We hire out heavy handling arms by the week to test halls and car plants, and they come back knocked about. We need a six-axis industrial arm on its own stand, with a payload board for customers' equipment: 800 sets a year.

1. Load: 500 kg at the tool face, centred up to 250 mm beyond it and 300 mm off its axis.
2. Reach: 2,826 mm from the base's turning axis to the wrist's centre.
3. Speed: at least 65°/s at base, shoulder and elbow, and 70°/s at the wrist. Repeatability: ±0.1 mm.
4. The arm must turn a little past a full circle. Hirers run arms into their end stops, so those of base, shoulder and elbow must hold against the drives' full push.
5. Without stand and board it may weigh 2.7 t, our trucks' limit. Their tines are 100 x 40 mm, on 600 mm centres.
6. The stand must fit in 1.4 m square and hold the arm's mounting face at least 250 mm above floors that get hosed. Floors are concrete, 300 mm thick, and may be drilled.
7. Tool face: ISO 9409-1, 200 mm pitch circle, M12.
8. It plugs into our cabinets by size 24B connectors: 400 V drives, three of 26 A and three of 12.5 A continuous, 24 V for brakes and sensors, RS-422 for feedback.
9. Cables are our commonest damage, mostly near the tool. Wearing parts must be changed with the arm standing.
10. Board: at least 850 x 750 mm, with handholds. The set must weigh at least 180 kg, for the load test after each hire, and leave 200 kg for equipment centred 100 mm above the board.
11. Works cost: 55,000 euros without the cabinet.
12. The maker is a foundry with a machine shop. It can't grind gear teeth or cut spiral bevels. Two fitters with a 2 t hoist build each arm.

## Design

**What 500 kg asks of each joint**

The load's centre can lie √(540² + 300²) = 618 mm from the wrist's centre, as the tool face is 290 mm in front of it. The weight is 4.9 kN. Rated torque is motor stall torque x ratio x 0.85.

| Axis | Needed | Rated |
|---|---|---|
| A1, base | no weight to hold | 8.6 kN m |
| A2, shoulder | 10.1 kN m (estimate, balanced) | 10.45 |
| A3, elbow | 4.9 x 1.64 m = 8.1, with the forearm up to 9.7 (estimate) | 10.45 |
| A4, A5 | 4.9 x 0.618 = 3.0, plus 0.1 for the wrist's own weight | 3.77 |
| A6 | 4.9 x 0.3 = 1.5 | 2.23 |

**Design decisions**

1. **The shoulder stands 500 mm in front of A1.** Links of 1,300 and 1,025 mm, with a 55 mm drop at the elbow, then give 500 + 1,300 + 1,026 = 2,826 mm. With the shoulder over A1, the load would hang 0.5 m farther from A2 and add 2.5 kN m.

2. **A gas-loaded cylinder carries over half of the shoulder's load.** With the arm level, the payload asks for 4.9 x 2.94 = 14.4 kN m, and the arm itself for an estimated 9.4. Unaided, the motor would need 109 N m, and so about 53 A from a 26 A drive. A counterweight giving 14 kN m would weigh 1.4 t at 1 m, and take the arm past the truck's 2.7 t. The cylinder has an 89 mm bore and a 41.3 mm rod. At 135 bar it pulls 66 kN on a 212 mm lever, which is 14 kN m.

3. **Two motor sizes serve all six axes, and two reducer frames the main three.** A1 to A3 share a 48 N m motor that draws 23.5 A; A4 to A6 share one of 22 N m and 11 A. A1 and A2 share a 470 mm cycloidal reducer, and only the first gear pair differs (210:1 and 256:1). The cost aim decides this. A2's 80°/s needs 3,414 rpm of the motor's 3,600. The reducers' own bearings carry the links, so the link arm needs support on one side only.

4. **The wrist's motors sit behind the elbow.** Moved 1.5 m out to the wrist, these three 20 kg motors would add 60 x 9.81 x 1.5 = 0.88 kN m at the shoulder, more than it has to spare, and would bring cables to the tool. Three jointed shafts run through the hollow forearm instead. The outer two slope by 7.7°, within their joints' 8°.

5. **Two belts turn the drive round inside the wrist.** A5 lies across the incoming shafts, and A6's drive must pass along it. More bevel pairs would each need shimming, and this shop can cut only straight ones. So each belt makes a quarter turn over rollers to a pulley on A5's axis, and a single straight bevel pair remains, for A6. A5's belt pulls 75.5 N m / 76.4 mm = 990 N at peak, against 1,030 N that its teeth carry. The twist strains its edges more, so with 4% to spare the belt's maker must confirm that pull before release.

6. **Unground gears stay ahead of the last reduction.** Two hobbed wheels have 0.3 mm of play together. At the A4 gear's 47 mm radius that is 6.4 mrad, which a 120:1 reducer cuts to 0.05 mrad. The reducers are bought.

7. **A1's stop tips over.** A fixed stop would lose at least the width of its 60 mm pin on a 270 mm radius, 13°, and so bar a full circle. A pivoted dog lets the pin pass to 185° each way, then lands on a steel anvil. The drive's peak puts 25.9 kN m / 0.27 m = 96 kN on the dog's head. Shoulder and elbow have cast lugs with buffers, which take about 112 and 106 kN with the arm's weight.

8. **Iron below the elbow, light alloy beyond it.** Base, column and link arm are ductile iron, for the stop loads. Forearm, fork and swivel housing are A356, at about 40% of iron's density, because A2 has little torque left for a heavier forearm.

9. **The stand is anchored.** Even at 1.4 m square it would tip. The payload alone, 2.74 m outside the edge, pulls with 13.5 kN m; an estimated 1.9 t of stand, base and column holds at most 13.0, before the arm's weight is counted. So a welded box 1,220 mm square has four feet inside, held by eight M24 resin anchors set 210 mm deep. Four 31.75 mm plates on top take the base's bolts.

10. **The board carries its own test weight.** A steel block of 440 x 440 x 101.6 mm weighs 154 kg. It sits behind a 980 x 860 mm aluminium board with two hand rails, and a flanged tube holds both off the tool face.

**Cables kept away from the tool**

Cables enter gasketed boxes on the base's rear and lie in a loop inside a sheet-steel drum, which takes up A1's turn. Conduit climbs the link arm and crosses the elbow on a post. It turns back over 0.6 m behind the wrist's centre, and no wire enters the wrist. A converter board in the rear box is to turn resolver signals into RS-422; its circuit isn't in the model yet.

**Making**

- Large housings: cored sand castings. At 800 a year patterns pay, and dies aren't needed. Walls are about 20 mm with 2° of draft on the arm's main bodies; the main machined faces get about 3 to 5 mm of stock.
- Shafts, pulleys and pins: turned. Gears are hobbed and case-hardened, with bores, journals and seal tracks ground, but not the teeth.
- Bevel gears: ball-milled straight, hardened, and lapped in pairs.
- Stand, stop dog, manifold and adapter flanges: cut from plate.
- Drum and rear wall: laser-cut sheet, rolled or folded.
- Bought: motors, reducers, bearings, belts, jointed shafts, accumulators, seals.

**Assembly and service**

1. Anchor the stand and fit its top plates.
2. With the column on its back, screw on the A1 reducer and the base. Turn the three over and set them down; at under 1.4 t (estimate) they suit the hoist.
3. Fit the A2 reducer and the motors of A1 and A2, then the link arm, then the forearm with the A3 reducer.
4. Build the wrist's input housing and its fork on the bench, and bolt them on in turn, with the A4 reducer between them.
5. Pass the belts over the pulleys' free ends, tension them by the eccentric roller axles and close the cover.
6. Slide in the jointed shafts, fit their motors and then A3's, whose pinion crosses the forearm, and pin on and charge the cylinder.
7. Lay the cables, fill the oil and zero the axes.

Belts are changed with only the cover off, but first the load comes off and the wrist is propped: without a belt, the motors' brakes no longer hold it. For transport, tines enter two 130 x 48 mm slots through the base, 600 mm apart.

**Check against the brief**

1. Load: the drives hold it by calculation, with A2 the tightest at 10.1 of 10.45 kN m. That is an estimate with 3% to spare, so it must be checked with the thicker lug of point 4 and the conduit's guard of point 9, the castings weighed and the cylinder's gas cold. Gas filled at 20 °C loses 14 / 293 = 0.05 kN m of its lift for each degree that it cools, so 7° would use up the spare. The cylinder is therefore filled to 110 bar with the link arm upright, plus 0.4 bar for each degree that the hall may still cool. A3's 9.7 of 10.45 kN m is an estimate too, with 7% to spare, and must be worked out again once forearm and wrist are weighed. Castings and bearings are to be tested.
2. Reach: met, 2,826 mm.
3. Speed: the motors' speed allows 90, 80 and 75°/s at the main axes and at least 83°/s at the wrist; with the full load, to be tested. At 65°/s A2's motor must then give up to 46 N m and A3's 45, against 8.2 kW / 314 = 26 N m continuous at 3,000 rpm; at 70°/s those of A4 and A5 must give up to 18, against 4.5 kW / 314 = 14. So how long these four may move without a rest has still to be worked out. Repeatability: to be tested.
4. Turn: met, ±185°. Stops: missed at the elbow; at base and shoulder to be tested. The forearm's lug is the weak spot, at an estimated 160 MPa where A356-T6 yields at 165. Its root must grow until the stress is about half the yield, as is usual for castings; the weight comes off A2's spare 0.35 kN m. How far it must grow has still to be worked out, together with the 21 mm wall that it stands on, as the link arm's stop and a conduit pass close by. A crash at full speed is left to the controller's limits; the stops don't absorb it. A1's pin and dog are renewed after one, but a broken lug takes its casting with it. So the arm runs only with safety-rated limits, for position and speed together: near a stop they allow an axis no more speed than its drive can brake before the buffer. A cabinet without them needs a safety controller. The converter board, which feeds them the axes' positions, must be rated for it too. That is missed so far: its circuit, with the checks on its own readings, has still to be worked out and its rating proved.
5. Truck: met, 2,385 kg.
6. Stand: met, 1,220 mm square, mounting face at 330 mm. An emergency stop lifts each rear anchor with an estimated 24 kN; to be tested.
7. Tool face: met, with eleven M12 threads and a locating hole.
8. Cabinet: met for the plugs and the currents, 23.5 and 11 A; missed so far for the RS-422 feedback, which needs the converter board's circuit of point 4.
9. Cables: met near the tool; still open on the link arm, where the exposed conduit needs a sheet-steel guard. Wearing parts: met for the belts and for the cables, which are laid last, in split clamps and grommets; missed for the reducers' output seals and the shaft seals inside elbow and wrist, which need their joints taken apart. As no cheap cure is in sight, we ask the buyer: may these wait for an overhaul in the works? The belts' first spans, 171 and 137 mm, are short for a quarter twist of a 16 mm belt, so they will wear. A broken one would let the load swing down, as the brakes are back in the motors. The hire instructions therefore demand a fence round the arm, and trestles under the load before anyone goes up to it. The belts are renewed at a fixed age, a third of the shortest life in an endurance test at full load; that test has still to be run.
10. Board: met on size and, by its two rails, on handholds, and over 200 kg. With the set taken at 235 kg and 200 kg of equipment on it, A5 holds (235 x 0.64 + 200 x 0.83) x 9.81 = 3.1 kN m, plus 0.1 for the wrist's own weight, of its 3.77.
11. Cost: not costed, so not shown; castings, machining, assembly and bought parts must be priced against the 55,000 euros before release. Shared motors and reducers, sand castings and straight bevels serve it.
12. Shop limits: met, as no gear teeth are ground, the bevels are straight and the heaviest lift is under 1.4 t (estimate) of the hoist's 2 t. The straight bevels will run louder than spirals.

The model below doesn't have the thicker lug, the converter board's circuit, the conduit's guard or seals that can all be changed with the arm standing. Before any arm is released, lug, board and guard must be settled, the limits set, the hire instructions written and the belts' age fixed by the endurance test; the buyer must also have answered on the seals by then.

design.py (build123d, millimetres) builds the pieces and their assembly, and ends with product, the parts list, where each made piece names the folder of its shop programs. Its other words: bodies: what moves as one, the first standing still; joins: how the copies of a body hold; joints: a tree, each at 0 in the pose drawn; loops: pins that close a linkage; couples: gears, screws, belts and cables; followers: pushed along until they touch; order: each copy with the way it comes from, and how far; show: about six seconds of the product at work; stands: false if it is held, hung or bolted down; mounted: what a wall, door or bench holds; pushed: stays until it is moved on; yearly: how many are made in a year; spec: the ratings, loads, sizes and flows of such a product; drives: what moves each axis; tools: tool points with their payload; harnesses: wires and cables with their ends, holds and runs, cut to length. Part 1 of 6:

FILE: design.py
"""Six-axis industrial arm, 500 kg payload and 2,826 mm reach, on its pedestal and with a payload board."""
from bisect import bisect
from collections import defaultdict, namedtuple
from functools import cache
from itertools import accumulate
from math import acos, asin, atan2, copysign, cos, degrees, dist, hypot, pi, radians, sin, sqrt, tan

from build123d import *


def polar(r, angle, about=(0, 0)):
    return (about[0] + r * cos(radians(angle)), about[1] + r * sin(radians(angle)))


def ring_of(r, count, start=0):
    return [polar(r, start + 360 * k / count) for k in range(count)]


def corners(x, y):
    return [(x, y), (-x, y), (-x, -y), (x, -y)]


# Each link has its own frame: X forward or along the link, Y toward the shoulder motor, Z up.
# ---------------------------------------------------------------- axes
SHOULDER = (500, 1045)  # A2 from A1 and the mounting face
LINK_ARM, ELBOW_DROP, FOREARM, HAND_LENGTH = 1300, 55, 1025, 290
POSE = {"A1": 0, "A2": -50, "A3": 74, "A4": 0, "A5": 66, "A6": 0}
RANGE = {"A1": (-185, 185), "A2": (-130, 20), "A3": (-100, 144), "A4": (-350, 350), "A5": (-120, 120), "A6": (-350, 350)}
SPEED = {"A1": 90, "A2": 80, "A3": 75, "A4": 90, "A5": 83, "A6": 130}
ZEROING = {"A1": 0, "A2": -90, "A3": 90, "A4": 0, "A5": 0, "A6": 0}  # where each gauge cartridge finds its notch

# ---------------------------------------------------------------- shop sizes
DRAFT, STOCK, BACKLASH = 2, 4, 0.15
PILOT_PLAY, SNUG, TIGHT = 0.1, 0.01, 0.04  # play of a spigot; interference of a bearing ring and of a hub
# The ball bearings have C4 clearance. Cold, their two fits take 22 of its 23 to 41 um from a 6205, 29 of 30 to 51 from a 6010, and 78 of 81 to 130 from the 61830.
WARM_FIT = {"6205": 0.025, "6010": 0.03, "61830": 0.075}  # light alloy is heated to take them; retaining compound holds them when it runs hot
FINE = 1.5  # pitch of plugs and pressure fittings
PITCH = {3: 0.5, 4: 0.7, 5: 0.8, 6: 1, 8: 1.25, 10: 1.5, 12: 1.75, 16: 2, 20: 2.5, 24: 3, 30: 2, 95: 2}
TAP_DRILL = {3: 2.5, 4: 3.3, 5: 4.2, 6: 5, 8: 6.8, 10: 8.5, 12: 10.2, 16: 14, 20: 17.5, 24: 21, 30: 28}
CLEAR = {3: 3.4, 4: 4.5, 5: 5.5, 6: 6.6, 8: 9, 10: 11, 12: 13.5, 16: 17.5, 20: 22, 24: 26}
HEAD = {3: 5.5, 4: 7, 5: 8.5, 6: 10, 8: 13, 10: 16, 12: 18, 16: 24, 20: 30}  # ISO 4762
SOCKET = {3: 2.5, 4: 3, 5: 4, 6: 5, 8: 6, 10: 8, 12: 10, 16: 14, 20: 17}
KEY_W, KEY_H, KEY_L, KEY_SEAT, KEYWAY = 14, 6, 22, 4, 2.2  # DIN 6885-3 A for 45 mm; each keyed hub is also shrunk on
CORD, GLAND_W, GLAND_DEPTH = 3, 4, 2.35  # O-rings of the fixed joints, squeezed by 22%; ISO 3601-2
BEARINGS = {"6004": (20, 42, 12), "6205": (25, 52, 15), "6009": (45, 75, 16), "6010": (50, 80, 16), "61830": (150, 190, 20),
            "NK25/16": (25, 33, 16), "NNF5010": (50, 80, 40)}
Clip = namedtuple("Clip", "groove rim thick slot")  # diameters of the groove and of the free edge; thickness; the groove's width
CLIPS = {"Circlip 20": Clip(19, 25, 1.2, 1.3), "Circlip 25": Clip(23.9, 30, 1.2, 1.3), "Circlip 50": Clip(47, 57, 2, 2.15),
         "Bore circlip 52": Clip(55, 45.6, 2, 2.15), "Bore circlip 80": Clip(83.5, 71, 2.5, 2.65)}  # DIN 471 and DIN 472
SMALL_SEAL, LARGE_SEAL = (25, 47, 7), (50, 68, 8)  # DIN 3760
WASHERS = {8: (8.4, 24, 2), 10: (10.5, 20, 2), 12: (13, 24, 2.5), 24: (25, 44, 4)}  # ISO 7089; M8 is ISO 7093
SHORT_GAUGE, LONG_GAUGE, NOTCH_L, NOTCH_DEPTH = 22, 36, 8, 2  # from a cartridge's seat to the face that has its notch
GAUGE_FLAT, GAUGE_PAD_R = (15, 26), 14  # half the height and width of a cartridge's milled seat on the link arm
HOLDER_T, HOLDER_NOSE, HOLDER_SCREWS = 12, 26, [(0, 0), (-16, 0)]
LIFT_D, LIFT_DEPTH, LIFT_SEAT = 16, 24, 36  # threads for swivel hoist rings, which bear 1,500 kg each in any direction

# ---------------------------------------------------------------- pedestal and base
PEDESTAL_W, PEDESTAL_H, PEDESTAL_TOP, PEDESTAL_WALL = 1220, 298, 25.4, 12.7
RIB_L, RIB_Y = 190, 140  # two ribs under each foot
FLOOR_ANCHORS, FLOOR_ANCHOR_TOP = [(500, -80), (500, 80)], 60  # M24, set 210 deep in resin; reached through the top
ANCHOR_FROM, ANCHOR_TO, ANCHOR_W, ANCHOR_T = 410, 605, 620, 31.75
STUDS = [(505, -280), (565, -95), (565, 95), (505, 280)]
FOOT_BOLTS, FOOT_PIN = [(472, -105), (472, 105)], (480, 0)
FOOT_FROM, FOOT_TO, FOOT_W, FOOT_H = 428, 520, 276, 35
BASE_R, SKIRT_H, RIM_H, NECK_R, DECK = 512, 138, 165, 196, 40
DRUM_R, DRUM_TOP, SHEET, DRUM_ARC = 425, 550, 3.04, 139
DRUM_SCREWS, DRUM_SCREW_Z = (6, DRUM_ARC / 2, DRUM_ARC - 6), 152
FORK_SLOT_Y, FORK_SLOT_W, FORK_SLOT_Z, FORK_SLOT_H = 300, 130, 63, 48  # for a lift truck's tines
DOG_X, DOG_Z, DOG_T, DOG_PIN_D = 236, 372, 50.8, 70
DOG_SWING, DOG_SOLID = 32, 39  # tipped so far it meets its buffer
DOG_LUG_Y, DOG_LUG_DRAFT, DOG_LEVER, DOG_BUFFER, ANVIL_D, ANVIL_H = 150, 1.2, 115, (80, 40), 40, 32
DOG_WING_R, DOG_WING_ANGLES = 126, (-45, -15)  # its two wings swing just inside the buffers
STOP_PIN_R, STOP_PIN_D, STOP_PIN_DEPTH, STOP_PIN_OUT = 270, 60, 60, 54

# ---------------------------------------------------------------- connection boxes
WALL_X, WALL_HALF, WALL_TOP = -425, 276, 440
JUNCTION_W, JUNCTION_H, JUNCTION_D, BOX_Z, BOX_WALL = 390, 164, 56, 358, 8
CONVERTER_X, CONVERTER_W, CONVERTER_H, CONVERTER_D, LID_D, LID_WALL = -97, 192, 152, 66, 18, 6
BOARD_W, BOARD_H, BOARD_T = 160, 120, 1.6
SOCKETS_X, SOCKET_SCREWS = (52, 142), corners(16, 65)
JUNCTION_SCREWS, LID_SCREWS, BOARD_SCREWS = [*corners(185, 72), (14, 72), (14, -72)], corners(90, 70), corners(75, 56)
CONVERTER_SCREWS, WALL_SCREWS, EARTH = corners(90, 40), [(-100, DRUM_SCREW_Z), (0, DRUM_SCREW_Z), (100, DRUM_SCREW_Z)], (-330, -150)
LEG_SCREWS, LEG_PAD = [(-335, 151), (-335, 166)], (-347, -322, 175)  # x and z in each leg of the rear wall; from, to and top of the base's pad for them

# ---------------------------------------------------------------- column
PLATE_R, PLATE_Z, COLUMN_WALL = 438, 555, 20
# sections along Y: y, radius of the nose, x of the front foot, points of the back
HORN = [(-185, 244, 268, [(304, 1208), (166, 1135), (0, 1055), (-160, 955), (-280, 790), (-360, 575)]),
        (-70, 251, 284, [(304, 1236), (166, 1176), (0, 1102), (-178, 992), (-316, 813), (-396, 575)]),
        (0, 254, 290, [(304, 1243), (166, 1184), (0, 1112), (-184, 1002), (-324, 820), (-405, 575)]),
        (85, 247, 274, [(304, 1239), (166, 1178), (0, 1100), (-175, 984), (-310, 805), (-393, 575)]),
        (170, 236, 252, [(304, 1231), (166, 1162), (0, 1066), (-152, 937), (-276, 768), (-360, 575)]),
        (260, 222, 224, [(304, 1214), (166, 1123), (0, 995), (-116, 857), (-213, 720), (-288, 575)]),
        (330, 210, 200, [(304, 1192), (166, 1072), (12, 917), (-72, 795), (-138, 690), (-195, 575)])]
CHEEK_Y, CHEEK_R, CHEEK_SLOPE = 315, 2500, 50
RECESS = [(0, 170), (45, 176), (90, 184), (130, 191), (160, 218), (185, 260), (203, 287), (218, 281), (240, 236), (272, 185), (315, 166)]
RECESS_LINING = {90: 0.8, 130: 0.8}  # shares of the wall along its top, where the core behind it is narrow
RECESS_Y, A2_FACE, A2_MOTOR_Y = 15, -70, 34
WELL_X, WELL_L, WELL_W, WELL_Z, A1_MOTOR_Z = -60, 424, 316, 790, 800
PIVOT, TAIL_R, TAIL_SIDE = (-425, 890), 98, 170
FEED_RIB_D = 52  # inner ribs that lead from a riser to a heavy place
A2_STOPS, A2_STOP_R, A2_STOP_Y = (-135, 166), 345, -112  # faces that the buffers meet
CABLE_SLOT, CABLE_SLOT_W = [(-370, -38), (-345, -140)], 58
COVER_Y, COVER_SCREWS = 90, [(-416, 672), (-412, 722)]

# ---------------------------------------------------------------- link arm; rows: x, z0, z1, -y0, -y1, fullness
LINK_ROWS = [(0, -250, 250, 225, 478, (3.5, 4)), (200, -242, 240, 234, 476, (3.5, 4)), (410, -198, 198, 248, 464, (3.5, 4)),
             (600, -170, 174, 254, 450, (3.5, 4)), (800, -164, 168, 257, 435, (3.5, 4)), (1030, -174, 176, 257, 417, (3.5, 4)),
             (LINK_ARM, -190, 190, 257, 398, (3.5, 4))]
LINK_PARTING, LINK_WALL, HUB_R, HUB_FROM, HUB_TO, HEAD_R, HEAD_TO, WEB = 300, 19, 276, 80, 484, 197, 404, 36
ROD_PIN, EAR_R, BALANCER_Y = (-35, 215), 90, -335
A2_LUGS, A3_STOP_R = (-108, 29), 272
A1_GAUGE_Z, A2_GAUGE_Y, A2_GAUGE_ANGLE, A3_GAUGE_Y, A3_GAUGE_ANGLE = 444, -98, -66, -228, 120

# ---------------------------------------------------------------- forearm; rows: x, z0, z1, -y0, -y1, fullness
ARM_REAR, ARM_FRONT, ARM_WALL = -365, 505, 21
ARM_ROWS = [(-380, -263, 262, -96, 96, 5), (-208, -226, 272, -121, 121, 4.6), (-100, -198, 276, -125, 125, 4.2),
            (53, -166, 254, -128, 128, 3.6), (200, -149, 207, -132, 132, 3), (369, -144, 168, -140, 140, 2.35), (520, -146, 146, -146, 146, 2.02)]
A3_FACE, A3_MOTOR_Y, A3_BOSS_R, A3_LUGS, A3_STOP_Y = -135, 135, 207, (65, -21), -217
MOTOR_PITCH, CORE_HOLE, CROSS_HOLE, POST = 168, (268, 7), (-250, 88), (320, 145)

# ---------------------------------------------------------------- wrist; rows: x, y0, y1, z0, z1, fullness
HOUSING_R, HOUSING_SPIGOT, HOUSING_REAR, HOUSING_FRONT, CHAMBER_X = 146, 225, 470, 604, 548
A4_FACE, A4_SPIGOT, A5_SPIGOT, A6_SPIGOT, A4_RINGS = 600, 232, 205, 180, (220, 210)
GEAR_M, GEAR_Z, PINION_Z, GEAR_W = 2, 47, 28, 20
GEAR_CENTRES = GEAR_M * (GEAR_Z + PINION_Z) / 2
A5_GEAR_X, A4_GEAR_X, A4_INPUT_D = 550, 576, 68
SPLINE_M, SPLINE_Z, SPLINE_X, SPLINE_L = 1.25, 17, 415, 35  # involute spline
TUBE_SPLINE_Z, RUN_OUT = 36, 12  # teeth of the A5 tube's spline; room for the hob behind a spline
STUB_SHOULDER, STUB_MOUTH, HUB_MOUTH = 510, 538, 573  # the A6 stub and the A5 gear's hub, which the fork's two shafts plug into
JOINT_REAR, JOINT_FRONT = -295, 395  # centres of the drive shafts' ball joints
FORK_X, FORK_FLANGE, FORK_R, FORK_SPIGOT = 668, 690, 138, 204
FORK_ROWS = [(680, -132, 134, -134, 134, 2), (780, -140, 165, -133, 133, 3.1), (900, -150, 188, -133, 133, 4.4), (FOREARM + 6, -150, 195, -133, 133, 5)]
NEAR_CHEEK, NEAR_FACE, FAR_CHEEK, BELT_FLOOR, BELT_RIM, CHEEK_END = 150, 200, -125, -148, -196, 140
CROTCH_X, ROOT_BEARING_X, A5_GAUGE_R = 851, 670, 131
A5_OVERRUN, BARREL_GAP = 124, 2  # swung so far the barrel has squeezed its buffer, and still clears the fork
PULLEY_ROOM, PULLEY_ROOM_R, PULLEY_WAY, PULLEY_HUMP_R = (700, 799, 823), 87, 83, 104  # x of its rear wall, front corner and peak
BELT_CASE_X, BELT_CASE_Y, BELT_CASE_H, BELT_CASE_R, BELT_RIM_W, BELT_COVER_H = 684, -85, 114, 120, 17, 35
# High-capacity AT10 belts with steel cords, for plain rollers of 50 mm or more. Twelve teeth carry 1,030 N at A5's 1,660 rpm and 880 N at A6's 2,580 rpm.
# A5's belt pulls 485 N, and 990 N at its peak; A6's 290 and 590 N.
BELT_PITCH, BELT_W, BELT_BACK, BELT_TOOTH, BELT_CORD = 10, 16, 2, 2.5, 0.9  # the cords lie so far above the teeth's roots
PULLEY_Z, PULLEY_L, PULLEY_MID, PULLEY_W, PULLEY_FLANGE = 48, 32.5, 21, 18, (138, 159, 1.5)
PITCH_R = round(PULLEY_Z * BELT_PITCH / (2 * pi), 1)
PULLEY_R, ROLLER_R = PITCH_R - BELT_CORD, 28
WRAP_R = ROLLER_R + BELT_TOOTH + BELT_CORD
AXLE_D, AXLE_END, AXLE_THROW, AXLE_SCREW_Z = 25.4, 93, 2, 123  # half a turn takes up 11 mm of belt
GASKET_T, GASKET_GAP = 1.5, 1.2
BELTS = {"A5": (714, -202.5), "A6": (779.5, -168)}  # x at the input pulley, y at the pulley on A5: 1,480 and 1,280 long at the cords
SWIVEL_R, SWIVEL_FAR, A5_FACE, A6_FACE, BARREL_R, TRUNNION_D = 135, -122, 85, 175, 122, 105
BEVEL_M, BEVEL_Z, BEVEL_FACE, BEVEL_BACK, BEVEL_COLLAR_R, BEVEL_BORE, SHIM = 5, 19, 16, 62, 33, 45 - 2 * SNUG, 0.5
FLANGE_R, FLANGE_T, FLANGE_CIRCLE, FLANGE_PILOT = 135, 28, 200, 125  # after ISO 9409-1: eleven M12 and a 12 H7 hole
COVER_R, CAP_R, SLOT_W, SLOT_DEPTH = 105, 65, 4, 3

# ---------------------------------------------------------------- counterbalance, along its axis from the rear pivot
EYE_R, EYE_W, EYE_NECK = 72, 44, 95
TUBE_D, BORE_D, TUBE_FROM, TUBE_TO, ROD_D, ROD_L = 114.3, 89, 125, 575, 41.275, 508
MANIFOLD_AT, MANIFOLD_T, MANIFOLD_H, BULB_OFFSET, BULB_R = 495, 50.8, 352, 148, 87
PORT_AT, HEAD_AT, PISTON_L, ROD_STUD = 530, 537, 44, 38  # the piston stays clear of the head even with A2's buffer squeezed flat
PISTON_THREAD, ROD_LAND_AT, ROD_LAND_D, ROD_RING_AT, ROD_RING_W, ROD_FLATS = 25, 29, 32, 34, 5.5, 36  # the piston's seat and seal on the rod; spanner size
PORT_SEAL_T, BULB_BAND_AT, BULB_BAND_W, BULB_BAND_T = 1.5, (161, 116), 25, 1.5  # each accumulator's band, from its port
BAND_W, BAND_T, LAND_GAP, CUP_W = 10, 1.5, 0.25, 8  # guide bands keep the steel lands this far apart; width of the lip seals' grooves
PISTON_BANDS, PISTON_SEAL_AT, ROD_BANDS, ROD_SEAL_AT, WIPER_AT = (5, 30), 18.5, (3, 17), 31, 43  # from the rear of piston and head

# ---------------------------------------------------------------- payload, along the flange's axis from A5
ADAPTER_D, ADAPTER_WALL, ADAPTER_T = 139.7, 12.7, 12.7
BALLAST_AT, BALLAST_W, BALLAST_T, SPACERS = 586, 440, 101.6, corners(170, 170)
TABLE_AT, TABLE_L, TABLE_W, TABLE_T = 706, 980, 860, 25.4
RAIL_L, RAIL_H, RAIL_T, RAIL_SCREWS = 880, 205, 19.05, (-380, 0, 380)

# ---------------------------------------------------------------- bought drives
Motor = namedtuple("Motor", "side length cap spigot circle screw stator rotor")
MAIN_MOTOR, WRIST_MOTOR = Motor(186, 286, 154, 180, 215, 12, 164, 104), Motor(156, 226, 128, 130, 165, 10, 134, 82)  # IEC 60072 flanges
Reducer = namedtuple("Reducer", "flange body carrier spigot_l flange_t height case_screw case_r out_screw out_r pin_r pin_d throw module cam crank_r")
LARGE = Reducer(470, 395, 330, 40, 40, 130, 16, 217, 20, 130, 162.5, 13, 2.6, 2.5, 66, 90)
MEDIUM = Reducer(400, 335, 280, 36, 35, 115, 12, 185, 16, 112, 130, 10.5, 2.1, 2, 54, 72)
PINS, SUN_SHIFT, WRIST_RATIO = 46, 0.4, 119
Stage = namedtuple("Stage", "reducer reach sun planet")  # reach: from the motor's face to the reducer's; teeth of pinion and planets
STAGES = {"A1": Stage(LARGE, A1_MOTOR_Z - PLATE_Z, 13, 59), "A2": Stage(LARGE, A2_MOTOR_Y - A2_FACE, 11, 61), "A3": Stage(MEDIUM, A3_MOTOR_Y - A3_FACE, 11, 61)}
MOTOR_ROOT_D, MOTOR_SHAFT_D, MOTOR_SPLINE_W, MOTOR_SHAFT_L = 28, 32, 7, 30  # splines ISO 14 6 x 28 x 32
SPLINE_SLOT_W, SPLINE_RIB_W = MOTOR_SPLINE_W + 0.07, MOTOR_SPLINE_W - 0.08  # its sliding fit, H11/d10; the ground root diameter centres the hub
A4_CARRIER_SCREWS, A4_DOWELS = [polar(74, side + a) for side in (0, 180) for a in (-54, -18, 0, 18, 54)], corners(*polar(74, 36))
FORK_SCREWS = [polar(118, side + a) for side in (90, 270) for a in (-26, -13, 0, 13, 26)]
HOUSING_SCREWS, A5_CASE_SCREWS, A6_CASE_SCREWS = ring_of(129, 12, 15), ring_of(120, 12, 15), ring_of(108, 12, 15)
A5_CARRIER_SCREWS, A6_CARRIER_SCREWS, TRUNNION_SCREWS = ring_of(74, 10), ring_of(78, 10), ring_of(63.5, 6)
FORK_DOWELS, A5_DOWELS = ring_of(118, 4, 45), corners(*polar(74, 54))
A5_CASE_DOWELS, A6_DOWELS = corners(*polar(120, 60)), [polar(78, a) for a in (18, 162)]


# ---------------------------------------------------------------- sketch and feature helpers
def along_x(x=0, y=0, z=0, way=1):
    """A frame whose z runs along X."""
    return Plane((x, y, z), x_dir=(0, 1, 0), z_dir=(way, 0, 0))


def along_y(y=0, x=0, z=0, way=1):
    """A frame whose z runs along Y; with way = -1 its x and y are X and Z."""
    return Plane((x, y, z), x_dir=(1, 0, 0), z_dir=(0, way, 0))


def along_z(z=0, x=0, y=0, way=1):
    return Plane((x, y, z), x_dir=(1, 0, 0), z_dir=(0, 0, way))


def outline(points, at=Plane.XY, radius=0):
    """A closed polygon, with rounded corners if radius is given."""
    with BuildSketch(at) as sketch:
        with BuildLine():
            Polyline(*points, close=True)
        make_face()
        if radius:
            fillet(sketch.vertices(), radius)
    return sketch.sketch


def broken(profile):
    """Corners (r, z, c) of a turned profile become chamfers of size c."""
    points = []
    for before, here, after in zip(profile[-1:] + profile[:-1], profile, profile[1:] + profile[:1]):
        if len(here) == 2:
            points.append(here)
            continue
        for other in (before, after):
            share = here[2] / dist(here[:2], other[:2])
            points.append((here[0] + (other[0] - here[0]) * share, here[1] + (other[1] - here[1]) * share))
    return points


def turned(profile, at=Plane.XY, mode=Mode.ADD, rounds=None):
    """Revolves a profile of (r, z) about the frame's z; rounds gives the radius at numbered corners."""
    with BuildSketch(Plane(at.origin, x_dir=at.x_dir, z_dir=-at.y_dir)) as half:
        with BuildLine():
            Polyline(*broken(profile), close=True)
        make_face()
        for corner, radius in (rounds or {}).items():
            fillet(half.vertices().sort_by_distance(profile[corner][:2])[0], radius)
    revolve(half.sketch, Axis(at.origin, at.z_dir), mode=mode)


def boss(r, height, at, draft=DRAFT, mode=Mode.ADD):
    """A round boss or cored pocket that narrows along the frame's z."""
    turned([(0, 0), (r, 0), (r - height * tan(radians(draft)), height), (0, height)], at, mode)


def prism(points, height, at=Plane.XY, radius=0, draft=0, mode=Mode.ADD):
    """Raises a polygon along the frame's z; with draft it narrows, or widens if that is negative."""
    if not draft:
        return extrude(outline(points, at, radius), height, dir=at.z_dir, mode=mode)
    step, ring = height * tan(radians(draft)), [Vector(p) for p in points]
    inward = Vector(0, 0, copysign(1, sum(a.cross(b).Z for a, b in zip(ring, ring[1:] + ring[:1]))))
    sides = [inward.cross((b - a).normalized()) for a, b in zip(ring, ring[1:] + ring[:1])]
    top = [p + (a + b) * (step / (1 + a.dot(b))) for p, a, b in zip(ring, sides[-1:] + sides[:-1], sides)]
    loft([outline(points, at, radius).face(), outline(top, at.offset(height), radius).face()], ruled=True, mode=mode)


def drilled(at, spots, d, depth, mode=Mode.SUBTRACT):
    """Holes that go into the face which the frame lies on."""
    with Locations(at), Locations(*spots):
        Cylinder(d / 2, depth, align=(Align.CENTER, Align.CENTER, Align.MAX), mode=mode)


def twin(sketch, at, up, down, draft=DRAFT, mode=Mode.ADD):
    """A sketch on the frame at, raised to one or both sides with draft."""
    face = sketch.face()
    small = min(size for size in face.bounding_box().size if size > 1)
    with BuildPart(mode=Mode.PRIVATE) as halves:
        for height in filter(None, (up, -down)):
            add(drawn(face, at.z_dir * height, 1 - 2 * abs(height) * tan(radians(draft)) / small))
    add(halves.part, mode=mode)


def drawn(face, way, factor):
    """A loft from a face to a scaled copy of it: draft on a curved outline."""
    rim = face.outer_wire()
    end = scale(rim, factor, about=face.center(), mode=Mode.PRIVATE)
    return Solid.make_loft([rim, Wire(end.edges()).translate(way)], ruled=True)


# Machined features. Each lies on a frame whose z points out of the finished face.
Facing = namedtuple("Facing", "name at d cored island", defaults=(0, 0))  # cleared over d, round a spigot if island is given
Seat = namedtuple("Seat", "name at steps cored", defaults=(0,))  # stepped bore [(diameter, depth), ...] with a lead-in
Holes = namedtuple("Holes", "name at spots d depth kind head fine", defaults=("through", None, False))  # head: counterbore (diameter, depth)
Groove = namedtuple("Groove", "name at bore clip depth")  # for a circlip that bears on a ring so far down a bore
Slots = namedtuple("Slots", "name at spots depth through", defaults=(False,))  # radial, for a reducer's dowels: its register centres it, they take only torque
Window = namedtuple("Window", "x y w h r")  # a rounded rectangle
SKIM, LEAD_IN = 14, 0.8
DOWEL_D, DOWEL_SLOT_L = 12, 14


def tapping(holes):
    """Tap drill and pitch."""
    return (holes.d - FINE, FINE) if holes.fine else (TAP_DRILL[holes.d], PITCH[holes.d])


def cleared(f):
    """The room that a machined feature clears."""
    with BuildPart(mode=Mode.PRIVATE) as room:
        if isinstance(f, Facing):
            sleeve(f.island, f.d, 0, SKIM, f.at)
        elif isinstance(f, Seat):
            profile, top = [(0, 0), (f.steps[0][0] / 2 + LEAD_IN, 0)], LEAD_IN
            for d, depth in f.steps:
                profile += [(d / 2, -top), (d / 2, -depth)]
                top = depth
            turned(profile + [(0, -top)], f.at)
        elif isinstance(f, Groove):
            sleeve(0, f.clip.groove, -f.depth, f.clip.slot - f.depth, f.at)
        elif isinstance(f, Slots):
            with BuildSketch(f.at):
                for x, y in f.spots:
                    with Locations((x, y)):
                        SlotOverall(DOWEL_SLOT_L, DOWEL_D, rotation=degrees(atan2(y, x)))
            extrude(amount=-f.depth)
        else:
            drilled(f.at, f.spots, f.d, f.depth, Mode.ADD)
            if f.kind == "tap":
                d, pitch = tapping(f)
                drilled(f.at, f.spots, d, f.depth + 3 * pitch, Mode.ADD)
            if f.head:
                drilled(f.at.offset(SKIM), f.spots, f.head[0], SKIM + f.head[1], Mode.ADD)
    return room.solids()


def machine(features):
    add([solid for f in features for solid in cleared(f)], mode=Mode.SUBTRACT)


def alloy_seat(size):
    return BEARINGS[size][1] - WARM_FIT[size]


def groove(lip, floor, start, width):
    """The four corners of a groove in a turned profile, with z rising."""
    return [(lip, start), (floor, start), (floor, start + width), (lip, start + width)]


def clip_groove(name, lip, face, side):
    """The groove for a circlip on that side of a ring's face."""
    clip = CLIPS[name]
    return groove(lip, clip.groove / 2, face - clip.slot * (side < 0), clip.slot)


def notch(at):
    """A 90 degree zeroing notch along the frame's x."""
    slots = []
    for height in (1, 0.02 - NOTCH_DEPTH):
        with BuildSketch(at.offset(height), mode=Mode.PRIVATE) as slot:
            SlotCenterToCenter(NOTCH_L, 2 * (NOTCH_DEPTH + height))
        slots.append(slot.sketch.face())
    loft(slots, ruled=True, mode=Mode.SUBTRACT)


def keyway(at, bore, length):
    """DIN 6885 keyway in a hub, toward the frame's x."""
    prism([(0, -KEY_W / 2), (bore / 2 + KEYWAY, -KEY_W / 2), (bore / 2 + KEYWAY, KEY_W / 2), (0, KEY_W / 2)], length, at, mode=Mode.SUBTRACT)


def key_frame(d, z):
    """The floor of a keyseat on the +X side of a shaft along Z."""
    return Plane((d / 2 - KEY_SEAT, 0, z), x_dir=(0, 0, 1), z_dir=(1, 0, 0))


def key(at, mode=Mode.ADD):
    with BuildSketch(at) as sketch:
        SlotOverall(KEY_L, KEY_W)
    extrude(sketch.sketch, KEY_H, mode=mode)


def hexagon(across, height, at=Plane.XY, mode=Mode.ADD):
    prism(ring_of(across / sqrt(3), 6), height, at, mode=mode)


def sleeve(bore, d, start, end, at=Plane.XY, mode=Mode.ADD):
    turned([(bore / 2, start), (d / 2, start), (d / 2, end), (bore / 2, end)], at, mode)


def spigot_gland(d, z):
    """The groove for an O-ring that seals in a bore of diameter d."""
    sleeve(d - 2 * GLAND_DEPTH, d, z - GLAND_W / 2, z + GLAND_W / 2, mode=Mode.SUBTRACT)


def face_gland(bore, at):
    """The groove for an O-ring of this bore, in the face which the frame lies on."""
    sleeve(bore + CORD - GLAND_W, bore + CORD + GLAND_W, -GLAND_DEPTH, 0, at, Mode.SUBTRACT)


def motor_splines(tip, width):
    """Corners of six straight-sided splines, from inside their root circle out to tip."""
    tooth = [Vector(x, side * width / 2) for side in (-1, 1) for x in (MOTOR_ROOT_D / 2 - 1, tip)[::-side]]
    return [tuple(corner.rotate(Axis.Z, angle))[:2] for angle in range(0, 360, 60) for corner in tooth]


def section(x, y0, y1, z0, z1, n, mid):
    """The outline across X at x: y0 to y1 wide at height mid, z0 to z1 high; n is 2 for an ellipse and 6 for nearly square.
    Both halves lean in from mid by the draft."""
    y, half, edges = (y0 + y1) / 2, (y1 - y0) / 2, []
    for high, power in zip((z1 - mid, z0 - mid), n if isinstance(n, tuple) else (n, n)):
        lean = tan(radians(DRAFT)) * abs(high)
        turns = [k * pi / 400 for k in range(401)]
        rise = [abs(sin(t)) ** (2 / power) if 0 < k < 400 else 0 for k, t in enumerate(turns)]
        fine = [Vector(x, y + (half - lean * r) * copysign(abs(cos(t)) ** (2 / power), cos(t)), mid + high * r) for t, r in zip(turns, rise)]
        run = [0, *accumulate((b - a).length for a, b in zip(fine, fine[1:]))]
        spots = [(bisect(run, s := run[-1] * k / 16) - 1, s) for k in range(1, 16)]
        points = [fine[0], *(fine[i] + (fine[i + 1] - fine[i]) * ((s - run[i]) / (run[i + 1] - run[i])) for i, s in spots), fine[-1]]
        ways = [Vector(0, -lean, way * high).normalized() * (run[-1] / 16) for way in (1, -1)]
        edges.append(Edge.make_spline(points, ways, parameters=list(range(17)), scale=False))
    return Wire(edges)


def even(rows, count=14):
    """Rows at even steps, on curves that pass through the given ones and never overshoot them."""
    flat = [(*r[:5], *(r[5] if isinstance(r[5], tuple) else (r[5], r[5]))) for r in rows]
    steps = [hypot(b[0] - a[0], max(abs(v - u) for u, v in zip(a[1:5], b[1:5]))) for a, b in zip(flat, flat[1:])]
    rates = [[(v - u) / h for u, v in zip(a, b)] for a, b, h in zip(flat, flat[1:], steps)]
    slopes = [rates[0], *([2 * p * q / (p + q) if p * q > 0 else 0 for p, q in zip(a, b)] for a, b in zip(rates, rates[1:])), rates[-1]]
    out = []
    for i in range(count):
        s, k = i * sum(steps) / (count - 1), 0
        while k < len(steps) - 1 and s > steps[k]:
            s, k = s - steps[k], k + 1
        t, h = s / steps[k], steps[k]
        r = [(1 + 2 * t) * (1 - t) ** 2 * a + t * (1 - t) ** 2 * h * p + t * t * (3 - 2 * t) * b + t * t * (t - 1) * h * q
             for a, b, p, q in zip(flat[k], flat[k + 1], slopes[k], slopes[k + 1])]
        out.append((*r[:5], (r[5], r[6])))
    return out


def body(rows, mid=0, at=Plane.XY, count=14):
    """A smooth solid along X through rows (x, y0, y1, z0, z1, n), parted at z = mid."""
    return Solid.make_loft([at * section(*row, mid) for row in even(rows, count)])


def inset(rows, wall):
    return [(x, y0 + wall, y1 - wall, z0 + wall, z1 - wall, n) for x, y0, y1, z0, z1, n in rows]


def spur(module, teeth, at=Plane.XY, shift=0, backlash=BACKLASH, phase=0, play=0, over=0):
    """An involute wheel with a tooth on the frame's x, turned by phase."""
    pitch, pressure = module * teeth / 2, radians(20)
    base, root, tip = pitch * cos(pressure), pitch + module * (shift - 1.25) + play, pitch + module * (shift + 1) + play + over
    thick = module * (pi / 2 + 2 * shift * tan(pressure)) - backlash

    def half(r):
        roll = acos(min(base / r, 1))
        return degrees(thick / (2 * pitch) + tan(pressure) - pressure - tan(roll) + roll)

    low = max(base, root)
    radii = [low + (tip - low) * k / 4 for k in range(5)]
    with BuildSketch(at) as sketch:
        with BuildLine():
            edges = []
            for k in range(teeth):
                a = phase + 360 * k / teeth
                for side in (-1, 1):
                    edges.append(Edge.make_spline([Vector(polar(r, a + side * half(r))) for r in radii]))
                    if low > root:
                        edges.append(Edge.make_line(polar(root, a + side * half(low)), polar(low, a + side * half(low))))
                edges.append(Edge.make_three_point_arc(*(polar(tip, a + s * half(tip)) for s in (-1, 0, 1))))
                edges.append(Edge.make_three_point_arc(*(polar(root, a + s) for s in (half(low), 180 / teeth, 360 / teeth - half(low)))))
            add(edges)
        make_face()
    return sketch.sketch


def mule_belt(x_in, y_out):
    """A toothed belt from a pulley on A4, a quarter round two rollers, to a pulley on A5; each span twists a quarter turn."""
    axle, thick = Vector(x_in + WRAP_R, y_out + WRAP_R, 0), BELT_BACK + BELT_TOOTH

    def across(at, way, teeth):
        middle = Vector(at) + Vector(teeth) * (BELT_TOOTH + BELT_CORD - thick / 2)
        return Wire.make_rect(thick, BELT_W, Plane(middle, x_dir=teeth, z_dir=way))

    def span(start, end, teeth, last):
        steps = [k / 6 for k in range(7)]
        turns = [pi / 2 * t * t * (3 - 2 * t) for t in steps]
        return Solid.make_loft([across(start + (end - start) * t, end - start, Vector(teeth) * cos(a) + Vector(last) * sin(a))
                                for t, a in zip(steps, turns)])

    with BuildPart() as belt:  # the teeth are one smooth band, left off where they lie in the pulleys
        revolve(Face(across((x_in, 0, -PITCH_R), (0, 1, 0), (0, 0, 1))), Axis.X, 180)
        revolve(Face(across((FOREARM, y_out, PITCH_R), (1, 0, 0), (0, 0, -1))), Axis((FOREARM, 0, 0), (0, 1, 0)), 180)
        for side in (1, -1):
            z = side * PITCH_R
            add(span(Vector(x_in, 0, z), Vector(x_in, axle.Y, z), (0, 0, -side), (1, 0, 0)))
            revolve(Face(across((x_in, axle.Y, z), (0, -1, 0), (1, 0, 0))), Axis(axle, (0, 0, 1)), 90)
            add(span(Vector(axle.X, y_out, z), Vector(FOREARM, y_out, z), (0, 1, 0), (0, 0, -side)))
        for at in (along_x(x_in), along_y(y_out, FOREARM)):
            sleeve(0, 2 * PULLEY_R, -BELT_W, BELT_W, at, Mode.SUBTRACT)
    return belt.part


# ---------------------------------------------------------------- base
BASE_TOP, FOOT_RING = PLATE_Z - LARGE.height, 412
QUARTERS = [Plane.XY.rotated((0, 0, a)) for a in (0, 90, 180, 270)]
WIDE_CONDUIT, NARROW_CONDUIT, SMALL_CONDUIT, CLAMP_POST = 38.7, 30.9, 23.1, 42  # outside diameters; from a clamp's foot to the middle of its ring


def out_spots(reducer):
    return ring_of(reducer.out_r, 12, 15)


def case_spots(reducer):
    return ring_of(reducer.case_r, 16, 11.25)


def motor_spots(motor):
    return ring_of(motor.circle / 2, 4, 45)


def radial(r, angle, z, at=Plane.XY):
    """A frame on a cylinder about the z of at, looking outward."""
    return Plane(at.location * Plane((*polar(r, angle), z), x_dir=(0, 0, 1), z_dir=(*polar(1, angle), 0)).location)


def tangent(r, angle, z, way, at):
    """A frame on a radial face, looking round the z of at."""
    return Plane(at.location * Plane((*polar(r, angle), z), x_dir=(0, 0, 1), z_dir=(*polar(way, angle + 90), 0)).location)


def leaning(at, draft):
    """The frame tipped toward its x, square to a face that has this draft."""
    return Plane(at.location * Rot(0, draft, 0))


def gauge_hole(at, wall, spot=0):
    return Holes("gauge cartridge", at, [(0, 0)], 10, wall, "tap through", (spot, 0) if spot else None)


def stud_hole(name, at, spot=30):
    return Holes(name, at, [(0, 0)], 10, 16, "tap", (spot, 0) if spot else None)


def lift_hole(at, wall=0, spot=LIFT_SEAT):
    return Holes("lifting thread" if spot else "lifting thread on a pad", at, [(0, 0)], LIFT_D, wall or LIFT_DEPTH, "tap through" if wall else "tap", (spot, 0) if spot else None)


Pad = namedtuple("Pad", "x y z angle half")  # a flat on the back or belly of a casting that is parted at y = 0; angle: the way it looks, from X toward Z


def pad_face(pad):
    return leaning(radial(0, pad.angle, -pad.y, along_y(0, pad.x, pad.z, -1)), DRAFT)


def cast_pad(pad):
    top, at = -pad.y * tan(radians(DRAFT)), Plane(along_y(0, pad.x, pad.z, -1).location * Rot(0, 0, pad.angle))
    prism([(-20, -pad.half), (top, -pad.half), (top, pad.half), (-20, pad.half)], pad.half - pad.y, at, 4, DRAFT)


def oil_hole(at, wall):
    return Holes("oil plug", at, [(0, 0)], 16, wall, "tap through", (26, 0), fine=True)


# A conduit clamp's frame has its x along the conduit
BASE_CLAMP = Plane((*polar(372, 140), 156), x_dir=(*polar(1, 50), 0), z_dir=(0, 0, 1))
DOG_PIVOT = along_x(DOG_X, 0, DOG_Z)
DOG_BUFFERS = [leaning(Plane((STOP_PIN_R, side * DOG_LUG_Y, DOG_Z - DOG_LEVER), x_dir=(0, 0, 1), z_dir=(0, -side, 0)), DOG_LUG_DRAFT) for side in (1, -1)]
A1_HOLDER = radial(LARGE.body / 2 + SHORT_GAUGE - HOLDER_T, 180, A1_GAUGE_Z - HOLDER_NOSE)  # inside the drum guard
HOLDER_FLAT, HOLDER_FLAT_DEPTH = Window(A1_HOLDER.origin.X - 12, 0, 24, 56, 10), 38
BASE_CUTS = [
    Facing("reducer face", along_z(BASE_TOP + 5), 2 * NECK_R + 10, 130),
    Seat("carrier seat", along_z(BASE_TOP + 5), [(LARGE.carrier, 5)], 130),
    Facing("screw face", along_z(BASE_TOP - DECK, way=-1), 2 * LARGE.out_r + 44, 130),
    Holes("carrier screws", along_z(BASE_TOP), out_spots(LARGE), CLEAR[20], DECK),
    *[Holes("foundation bolts", q.offset(FOOT_H), FOOT_BOLTS, CLEAR[24], FOOT_H, head=(50, 0)) for q in QUARTERS],
    *[Holes("locating pin", q.offset(FOOT_H + 3), [FOOT_PIN], 20, FOOT_H + 3, "ream through") for q in QUARTERS],
    *[Holes("drum screw", radial(DRUM_R - SHEET, side * a, DRUM_SCREW_Z), [(0, 0)], 6, 12, "tap") for side in (1, -1) for a in DRUM_SCREWS],
    Holes("rear wall screws", Plane((WALL_X, 0, 0), x_dir=(0, -1, 0), z_dir=(-1, 0, 0)), WALL_SCREWS, 6, 12, "tap"),
    *[Holes("rear wall screws", along_y(side * WALL_HALF, x, z, side), [(0, 0)], 6, 12, "tap") for side in (1, -1) for x, z in LEG_SCREWS],
    Facing("stop dog face", DOG_PIVOT.offset(2), 84),
    Seat("stop dog pivot", DOG_PIVOT.offset(2), [(DOG_PIN_D, 64)]),
    Holes("drains", along_z(150), ring_of(345, 2, 45), 14, 37),
    Holes("holder screws", A1_HOLDER, HOLDER_SCREWS, 6, 15, "tap"),
    Holes("earth screw", along_z(156), [EARTH], 8, 16, "tap", (40, 0)),
    *[Holes("buffer", -at.offset(-39), [(0, 0)], 10, 39, "tap through") for at in DOG_BUFFERS],
    stud_hole("conduit clamp", BASE_CLAMP),
]


@cache
def base_outside(rim_draft=0):
    """The base as the pattern forms it: cone, four feet, cable floor and neck."""
    rim, lean = DRUM_R - SHEET, (RIM_H - SKIRT_H) * tan(radians(rim_draft))
    with BuildPart() as part:
        turned([(0, -STOCK), (BASE_R, -STOCK), (BASE_R - 1, 16), (DRUM_R + 6, SKIRT_H), (rim, SKIRT_H), (rim - lean, RIM_H), (rim - 22, RIM_H),
                (rim - 26, 150), (NECK_R + 12, 150), (NECK_R, BASE_TOP + 5 + STOCK), (0, BASE_TOP + 5 + STOCK)], rounds={2: 10, 7: 6, 8: 45})
        for q in QUARTERS:
            prism([(FOOT_FROM, -143), (600, -143), (600, 143), (FOOT_FROM, 143)], 110, q.offset(FOOT_H + 3), 36, -1.1, Mode.SUBTRACT)
            prism([(380, -FOOT_W / 2 - 8), (FOOT_TO, -FOOT_W / 2), (FOOT_TO, FOOT_W / 2), (380, FOOT_W / 2 + 8)], FOOT_H + 3 + STOCK, q.offset(-STOCK), 22, DRAFT)
            scoop = q.rotated((0, 0, 45))
            prism([(452, -105), (600, -105), (600, 105), (452, 105)], 70, scoop.offset(66), 40, -8, Mode.SUBTRACT)
        prism([(WALL_X - lean, -125 - lean), (lean - 385, -125 - lean), (lean - 385, 125 + lean), (WALL_X - lean, 125 + lean)], 48, along_z(RIM_H - 49), 0, rim_draft)
        prism([(150, -64), (DOG_X + 9, -64), (DOG_X + 9, 64), (150, 64)], DOG_Z - 84, along_z(140), 6, 1.2)  # rib for the stop dog
        prism([(A1_HOLDER.origin.X - 9, -22), (-180, -22), (-180, 22), (A1_HOLDER.origin.X - 9, 22)], BASE_TOP - 137, along_z(140), 4, 1.2)
        for side in (1, -1):
            inner, outer = side * (DOG_LUG_Y - (DOG_Z - DOG_LEVER - 140) * tan(radians(DOG_LUG_DRAFT))), side * (DOG_LUG_Y + 41)
            prism([(30, inner), (STOP_PIN_R + 52, inner), (STOP_PIN_R + 22, outer), (30, outer)], DOG_Z - DOG_LEVER - 95, along_z(140), 10, DOG_LUG_DRAFT)
            (rear, front, top), foot = LEG_PAD, (SKIRT_H - 116) * tan(radians(rim_draft))
            inner, outer = side * (WALL_HALF - 40 - 2 * foot), side * (WALL_HALF + foot)
            prism([(rear - foot, inner), (front + foot, inner), (front + foot, outer), (rear - foot, outer)], top - 116, along_z(116), 0, rim_draft)
        for x, y in (tuple(BASE_CLAMP.origin)[:2], EARTH):
            boss(20, 15, along_z(144, x, y), 10)
    return part.part


@cache
def base_room():
    deck = BASE_TOP - DECK - STOCK
    with BuildPart() as part:
        turned([(0, -STOCK), (FOOT_RING, -STOCK), (392, 114), (NECK_R - 26, 114), (NECK_R - 36, deck), (68, deck), (65, BASE_TOP + 20), (0, BASE_TOP + 20)],
               rounds={2: 40, 3: 80, 4: 6})
    return part.part


def fork_slots():
    """Two ways through the skirt, from scoop to scoop. The folded robot's weight lies between them."""
    with BuildPart(mode=Mode.PRIVATE) as part:
        windows([Window(side * FORK_SLOT_Y, FORK_SLOT_Z + FORK_SLOT_H / 2, FORK_SLOT_W, FORK_SLOT_H, 8) for side in (1, -1)], along_x(BASE_R), 2 * BASE_R, Mode.ADD)
    return part.part


def make_base():
    with BuildPart() as part:
        add(base_outside())
        add(base_room(), mode=Mode.SUBTRACT)
        add(fork_slots(), mode=Mode.SUBTRACT)
        split(bisect_by=Plane.XY)
        machine(BASE_CUTS)
        windows([HOLDER_FLAT], along_z(BASE_TOP + 5), HOLDER_FLAT_DEPTH)
    return part.part


# ---------------------------------------------------------------- rotating column
A2_PLANE = along_y(0, *SHOULDER, way=-1)
COLUMN_CLAMPS = [Plane((*polar(372, 150), PLATE_Z), x_dir=(*polar(1, 240), 0), z_dir=(0, 0, -1)),
                 Plane((-215, -262, 591), x_dir=(1, -0.15, 0), z_dir=(0, 0, 1)),
                 Plane((195, -345, 589), x_dir=(0.8, -0.6, 0), z_dir=(0, 0, 1)),
                 Plane((-245, HORN[0][0] - 27, 745), x_dir=(0.2, 0, 1), z_dir=(0, -1, 0)),
                 Plane((-165, 68, WELL_Z + 5), x_dir=(0.7, 0.7, 0), z_dir=(0, 0, 1))]
A1_FILLER = along_z(A1_MOTOR_Z, 0, -114)
A2_PLUGS = [along_y(A2_MOTOR_Y, SHOULDER[0], SHOULDER[1] + z) for z in (114, -114)]
COLUMN_LIFTS, HORN_PAD = [along_z(584, *polar(414, 140)), along_z(588, *polar(400, 240))], Pad(320, -40, 1252, 114, 25)
COLUMN_WINDOWS = [(-60, 700, 60), (-215, 875, 52)]  # x, z, radius
SEAT_RIB, TAIL_RIB = (55, WELL_Z - FEED_RIB_D / 2), polar(TAIL_R - FEED_RIB_D / 2, 180, PIVOT)  # they feed the A1 motor's seat and the tail's near boss
CABLE_WAY = Plane((20, 104, 1003), z_dir=(1, 0.3, 0.1))  # from the well to the shoulder motor
COLUMN_GROMMETS = [along_y(HORN[0][0] + COLUMN_WALL, *COLUMN_WINDOWS[1][:2], -1), CABLE_WAY.offset(206)]

COLUMN_CUTS = [
    Facing("A1 face", along_z(PLATE_Z, way=-1), 2 * STOP_PIN_R + 70, 170),
    Seat("A1 reducer seat", along_z(PLATE_Z, way=-1), [(LARGE.body, LARGE.spigot_l + 3)], LARGE.body - 2 * STOCK),
    Holes("A1 case screws", along_z(PLATE_Z, way=-1), case_spots(LARGE), 16, 34, "tap"),
    Seat("stop pin seat", along_z(PLATE_Z, -STOP_PIN_R, way=-1), [(STOP_PIN_D, STOP_PIN_DEPTH)]),
    Facing("A1 motor face", along_z(A1_MOTOR_Z), 276, 170),
    Seat("A1 motor seat", along_z(A1_MOTOR_Z), [(MAIN_MOTOR.spigot, 8)], 170),
    Holes("A1 motor screws", along_z(A1_MOTOR_Z), motor_spots(MAIN_MOTOR), 12, 25, "tap"),
    Facing("A2 face", along_y(A2_FACE, *SHOULDER, way=-1), 520, LARGE.body - 2 * STOCK),
    Seat("A2 reducer seat", along_y(A2_FACE, *SHOULDER, way=-1), [(LARGE.body, LARGE.spigot_l + 3)], LARGE.body - 3 * STOCK),
    Holes("A2 case screws", along_y(A2_FACE, *SHOULDER, way=-1), case_spots(LARGE), 16, 34, "tap"),
    Facing("pivot face", along_y(-LINK_PARTING, *PIVOT, way=-1), 130, 52),
    Seat("pivot seat", along_y(-LINK_PARTING, *PIVOT, way=-1), [(60, 62)], 52),
    Facing("A2 motor face", along_y(A2_MOTOR_Y, *SHOULDER), 276, 166),
    Seat("A2 motor seat", along_y(A2_MOTOR_Y, *SHOULDER), [(MAIN_MOTOR.spigot, 8)], 166),
    Holes("A2 motor screws", along_y(A2_MOTOR_Y, *SHOULDER), motor_spots(MAIN_MOTOR), 12, 25, "tap"),
    Holes("slot cover screws", along_y(COVER_Y), [(x, -z) for x, z in COVER_SCREWS], 6, 12, "tap"),
    *[stud_hole("conduit clamp", at) for at in COLUMN_CLAMPS],
    *[lift_hole(at, at.origin.Z - PLATE_Z - 6) for at in COLUMN_LIFTS],
    lift_hole(pad_face(HORN_PAD), spot=0),
    oil_hole(A1_FILLER, 14),
    *[oil_hole(at, 56) for at in A2_PLUGS],
]


def horn_section(y, r, foot, back, wall=0):
    middle = ((foot + SHOULDER[0] + r / 2) / 2 - 1.5 * wall, (575 + SHOULDER[1] - 0.87 * r) / 2 - 12)
    points = [(foot - 1.7 * wall, 575), middle, *(polar(r - wall, a, SHOULDER) for a in (-45, -15, 15, 45, 75, 100))]
    points += [(x + wall * sin(radians(a)), z - wall * cos(radians(a))) for (x, z), a in zip(back, (20, 28, 35, 48, 60, 90))]
    points = [Vector(x, y, z) for x, z in points]
    spline = Edge.make_spline(points, parameters=[0, 2, 4, 5, 6, 7, 8, 8.85, 10.15, 11.4, 12.9, 14.5, 16.2, 18])
    return Wire([spline, Edge.make_line(points[-1], points[0])])


def horn(wall=0):
    """The column's sweep from the plate up to the shoulder, trimmed by the crowned cheek."""
    way = Vector(-sin(radians(CHEEK_SLOPE)), 0, cos(radians(CHEEK_SLOPE)))
    with BuildPart(mode=Mode.PRIVATE) as part:
        for rows in ([HORN] if wall else [HORN[:3], HORN[2:]]):
            add(Solid.make_loft([horn_section(*row, wall) for row in rows]))
        sleeve(0, 2 * (CHEEK_R - wall), -1200, 1200, Plane((0, CHEEK_Y - CHEEK_R, 585), x_dir=(0, -1, 0), z_dir=way), Mode.INTERSECT)
    return part.part


def tail(wall=0):
    """The beam that carries the counterbalance's rear pivot."""
    r = TAIL_R + 4 - wall
    with BuildPart(mode=Mode.PRIVATE) as part:
        with BuildSketch(along_y(way=-1), mode=Mode.PRIVATE) as side:
            with BuildLine():
                Polyline(polar(r, 222, PIVOT), (-262 + 1.3 * wall, 660), (120, 660), (120, 1052 - wall), (-120, 998 - wall), polar(r, 92, PIVOT))
                ThreePointArc(polar(r, 92, PIVOT), polar(r, 160, PIVOT), polar(r, 222, PIVOT))
            make_face()
            fillet(side.vertices().sort_by_distance((-120, 998))[0], 600)
        twin(side.sketch, along_y(way=-1), -HORN[0][0] - wall, 300)
        split(bisect_by=Plane((PIVOT[0], TAIL_SIDE - wall, 0), z_dir=(-0.19, 1, 0)), keep=Keep.BOTTOM)
        if not wall:
            fillet(part.faces().sort_by(Axis.Y)[-1].edges(), 22)
    return part.part


def recess(wall=0):
    with BuildSketch(along_y(RECESS_Y - wall, way=-1), mode=Mode.PRIVATE) as egg:
        with BuildLine():
            Spline(*[polar(r + wall * RECESS_LINING.get(a, 1), a, SHOULDER) for a, r in RECESS], periodic=True)
        make_face()
    return drawn(egg.sketch.face(), Vector(0, 340, 0), 1.06)


def well(wall=0, height=450):
    with BuildSketch(along_z(WELL_Z - wall, WELL_X), mode=Mode.PRIVATE) as floor:
        Ellipse(WELL_L / 2 + wall, WELL_W / 2 + wall)
    return drawn(floor.sketch.face(), Vector(0, 0, height), 1 + height / 6000)


def hub_clearance(wall=0):
    """Room for the link arm's hub and its two stop lugs."""
    low, high = A2_STOPS
    with BuildPart(mode=Mode.PRIVATE) as part:
        floor = A2_PLANE.offset(-A2_FACE + STOCK - wall)
        boss(HUB_R + 24 + wall, 200, floor, -DRAFT)
        sector = [(0, 0), *(polar(420 + wall, low - wall / 5 + (high - low + wall / 2.5) * k / 9) for k in range(10))]
        prism(sector, 200, floor, draft=-1.2)
    return part.part


@cache
def column_outside():
    with BuildPart() as part:
        add(horn())
        add(tail())
        add(hub_clearance(), mode=Mode.SUBTRACT)
        prism([(-520, 540), (-305, 540), (-305, 735), (-520, 735)], 220, along_y(0, way=-1), 30, -DRAFT, Mode.SUBTRACT)  # cable pocket
        with BuildPart(mode=Mode.PRIVATE) as plate:
            turned([(0, PLATE_Z - STOCK), (STOP_PIN_R + 26, PLATE_Z - STOCK), (STOP_PIN_R + 32, PLATE_Z + 6), (PLATE_R, PLATE_Z + 6), (PLATE_R, 582),
                    (396, 600), (0, 600)], rounds={4: 6})
            prism([(-450, 540), (450, 540), (450, 590), (0, 599), (-450, 590)], 900, along_x(-450), mode=Mode.INTERSECT)
            boss(20, 11, COLUMN_CLAMPS[0].offset(-8), 10)
            prism([(-425, 567), (-381, 567), (-381, 600), (-425, 600)], 175, along_y(175, way=-1), 4, -1.2)  # lug on the rim
            split(bisect_by=Plane((0, PLATE_R - 4.5, PLATE_Z + 6), z_dir=(0, -3, 1)))  # flat on the rim
        add(plate.part)
        turned([(0, 585), (238, 585), (226, 618), (0, 634)], rounds={2: 14})  # roof of the A1 gear room and of the case screws' holes
        add(recess(), mode=Mode.SUBTRACT)
        boss(134, A2_MOTOR_Y + STOCK - RECESS_Y + 2, along_y(RECESS_Y - 2, *SHOULDER), 5)
        boss(54, 120, along_y(TAIL_SIDE - 55, *PIVOT), -6, Mode.SUBTRACT)
        boss(66, LINK_PARTING + STOCK - 170, along_y(-170, *PIVOT, way=-1), 3)
        twin(outline([(-440, 645), (-300, 645), (-300, 800), (-424, 800)], along_y(way=-1), 8), along_y(), COVER_Y, 0)
        boss(25, 32, COLUMN_CLAMPS[3].offset(-29), 10)
        cast_pad(HORN_PAD)
    return part.part
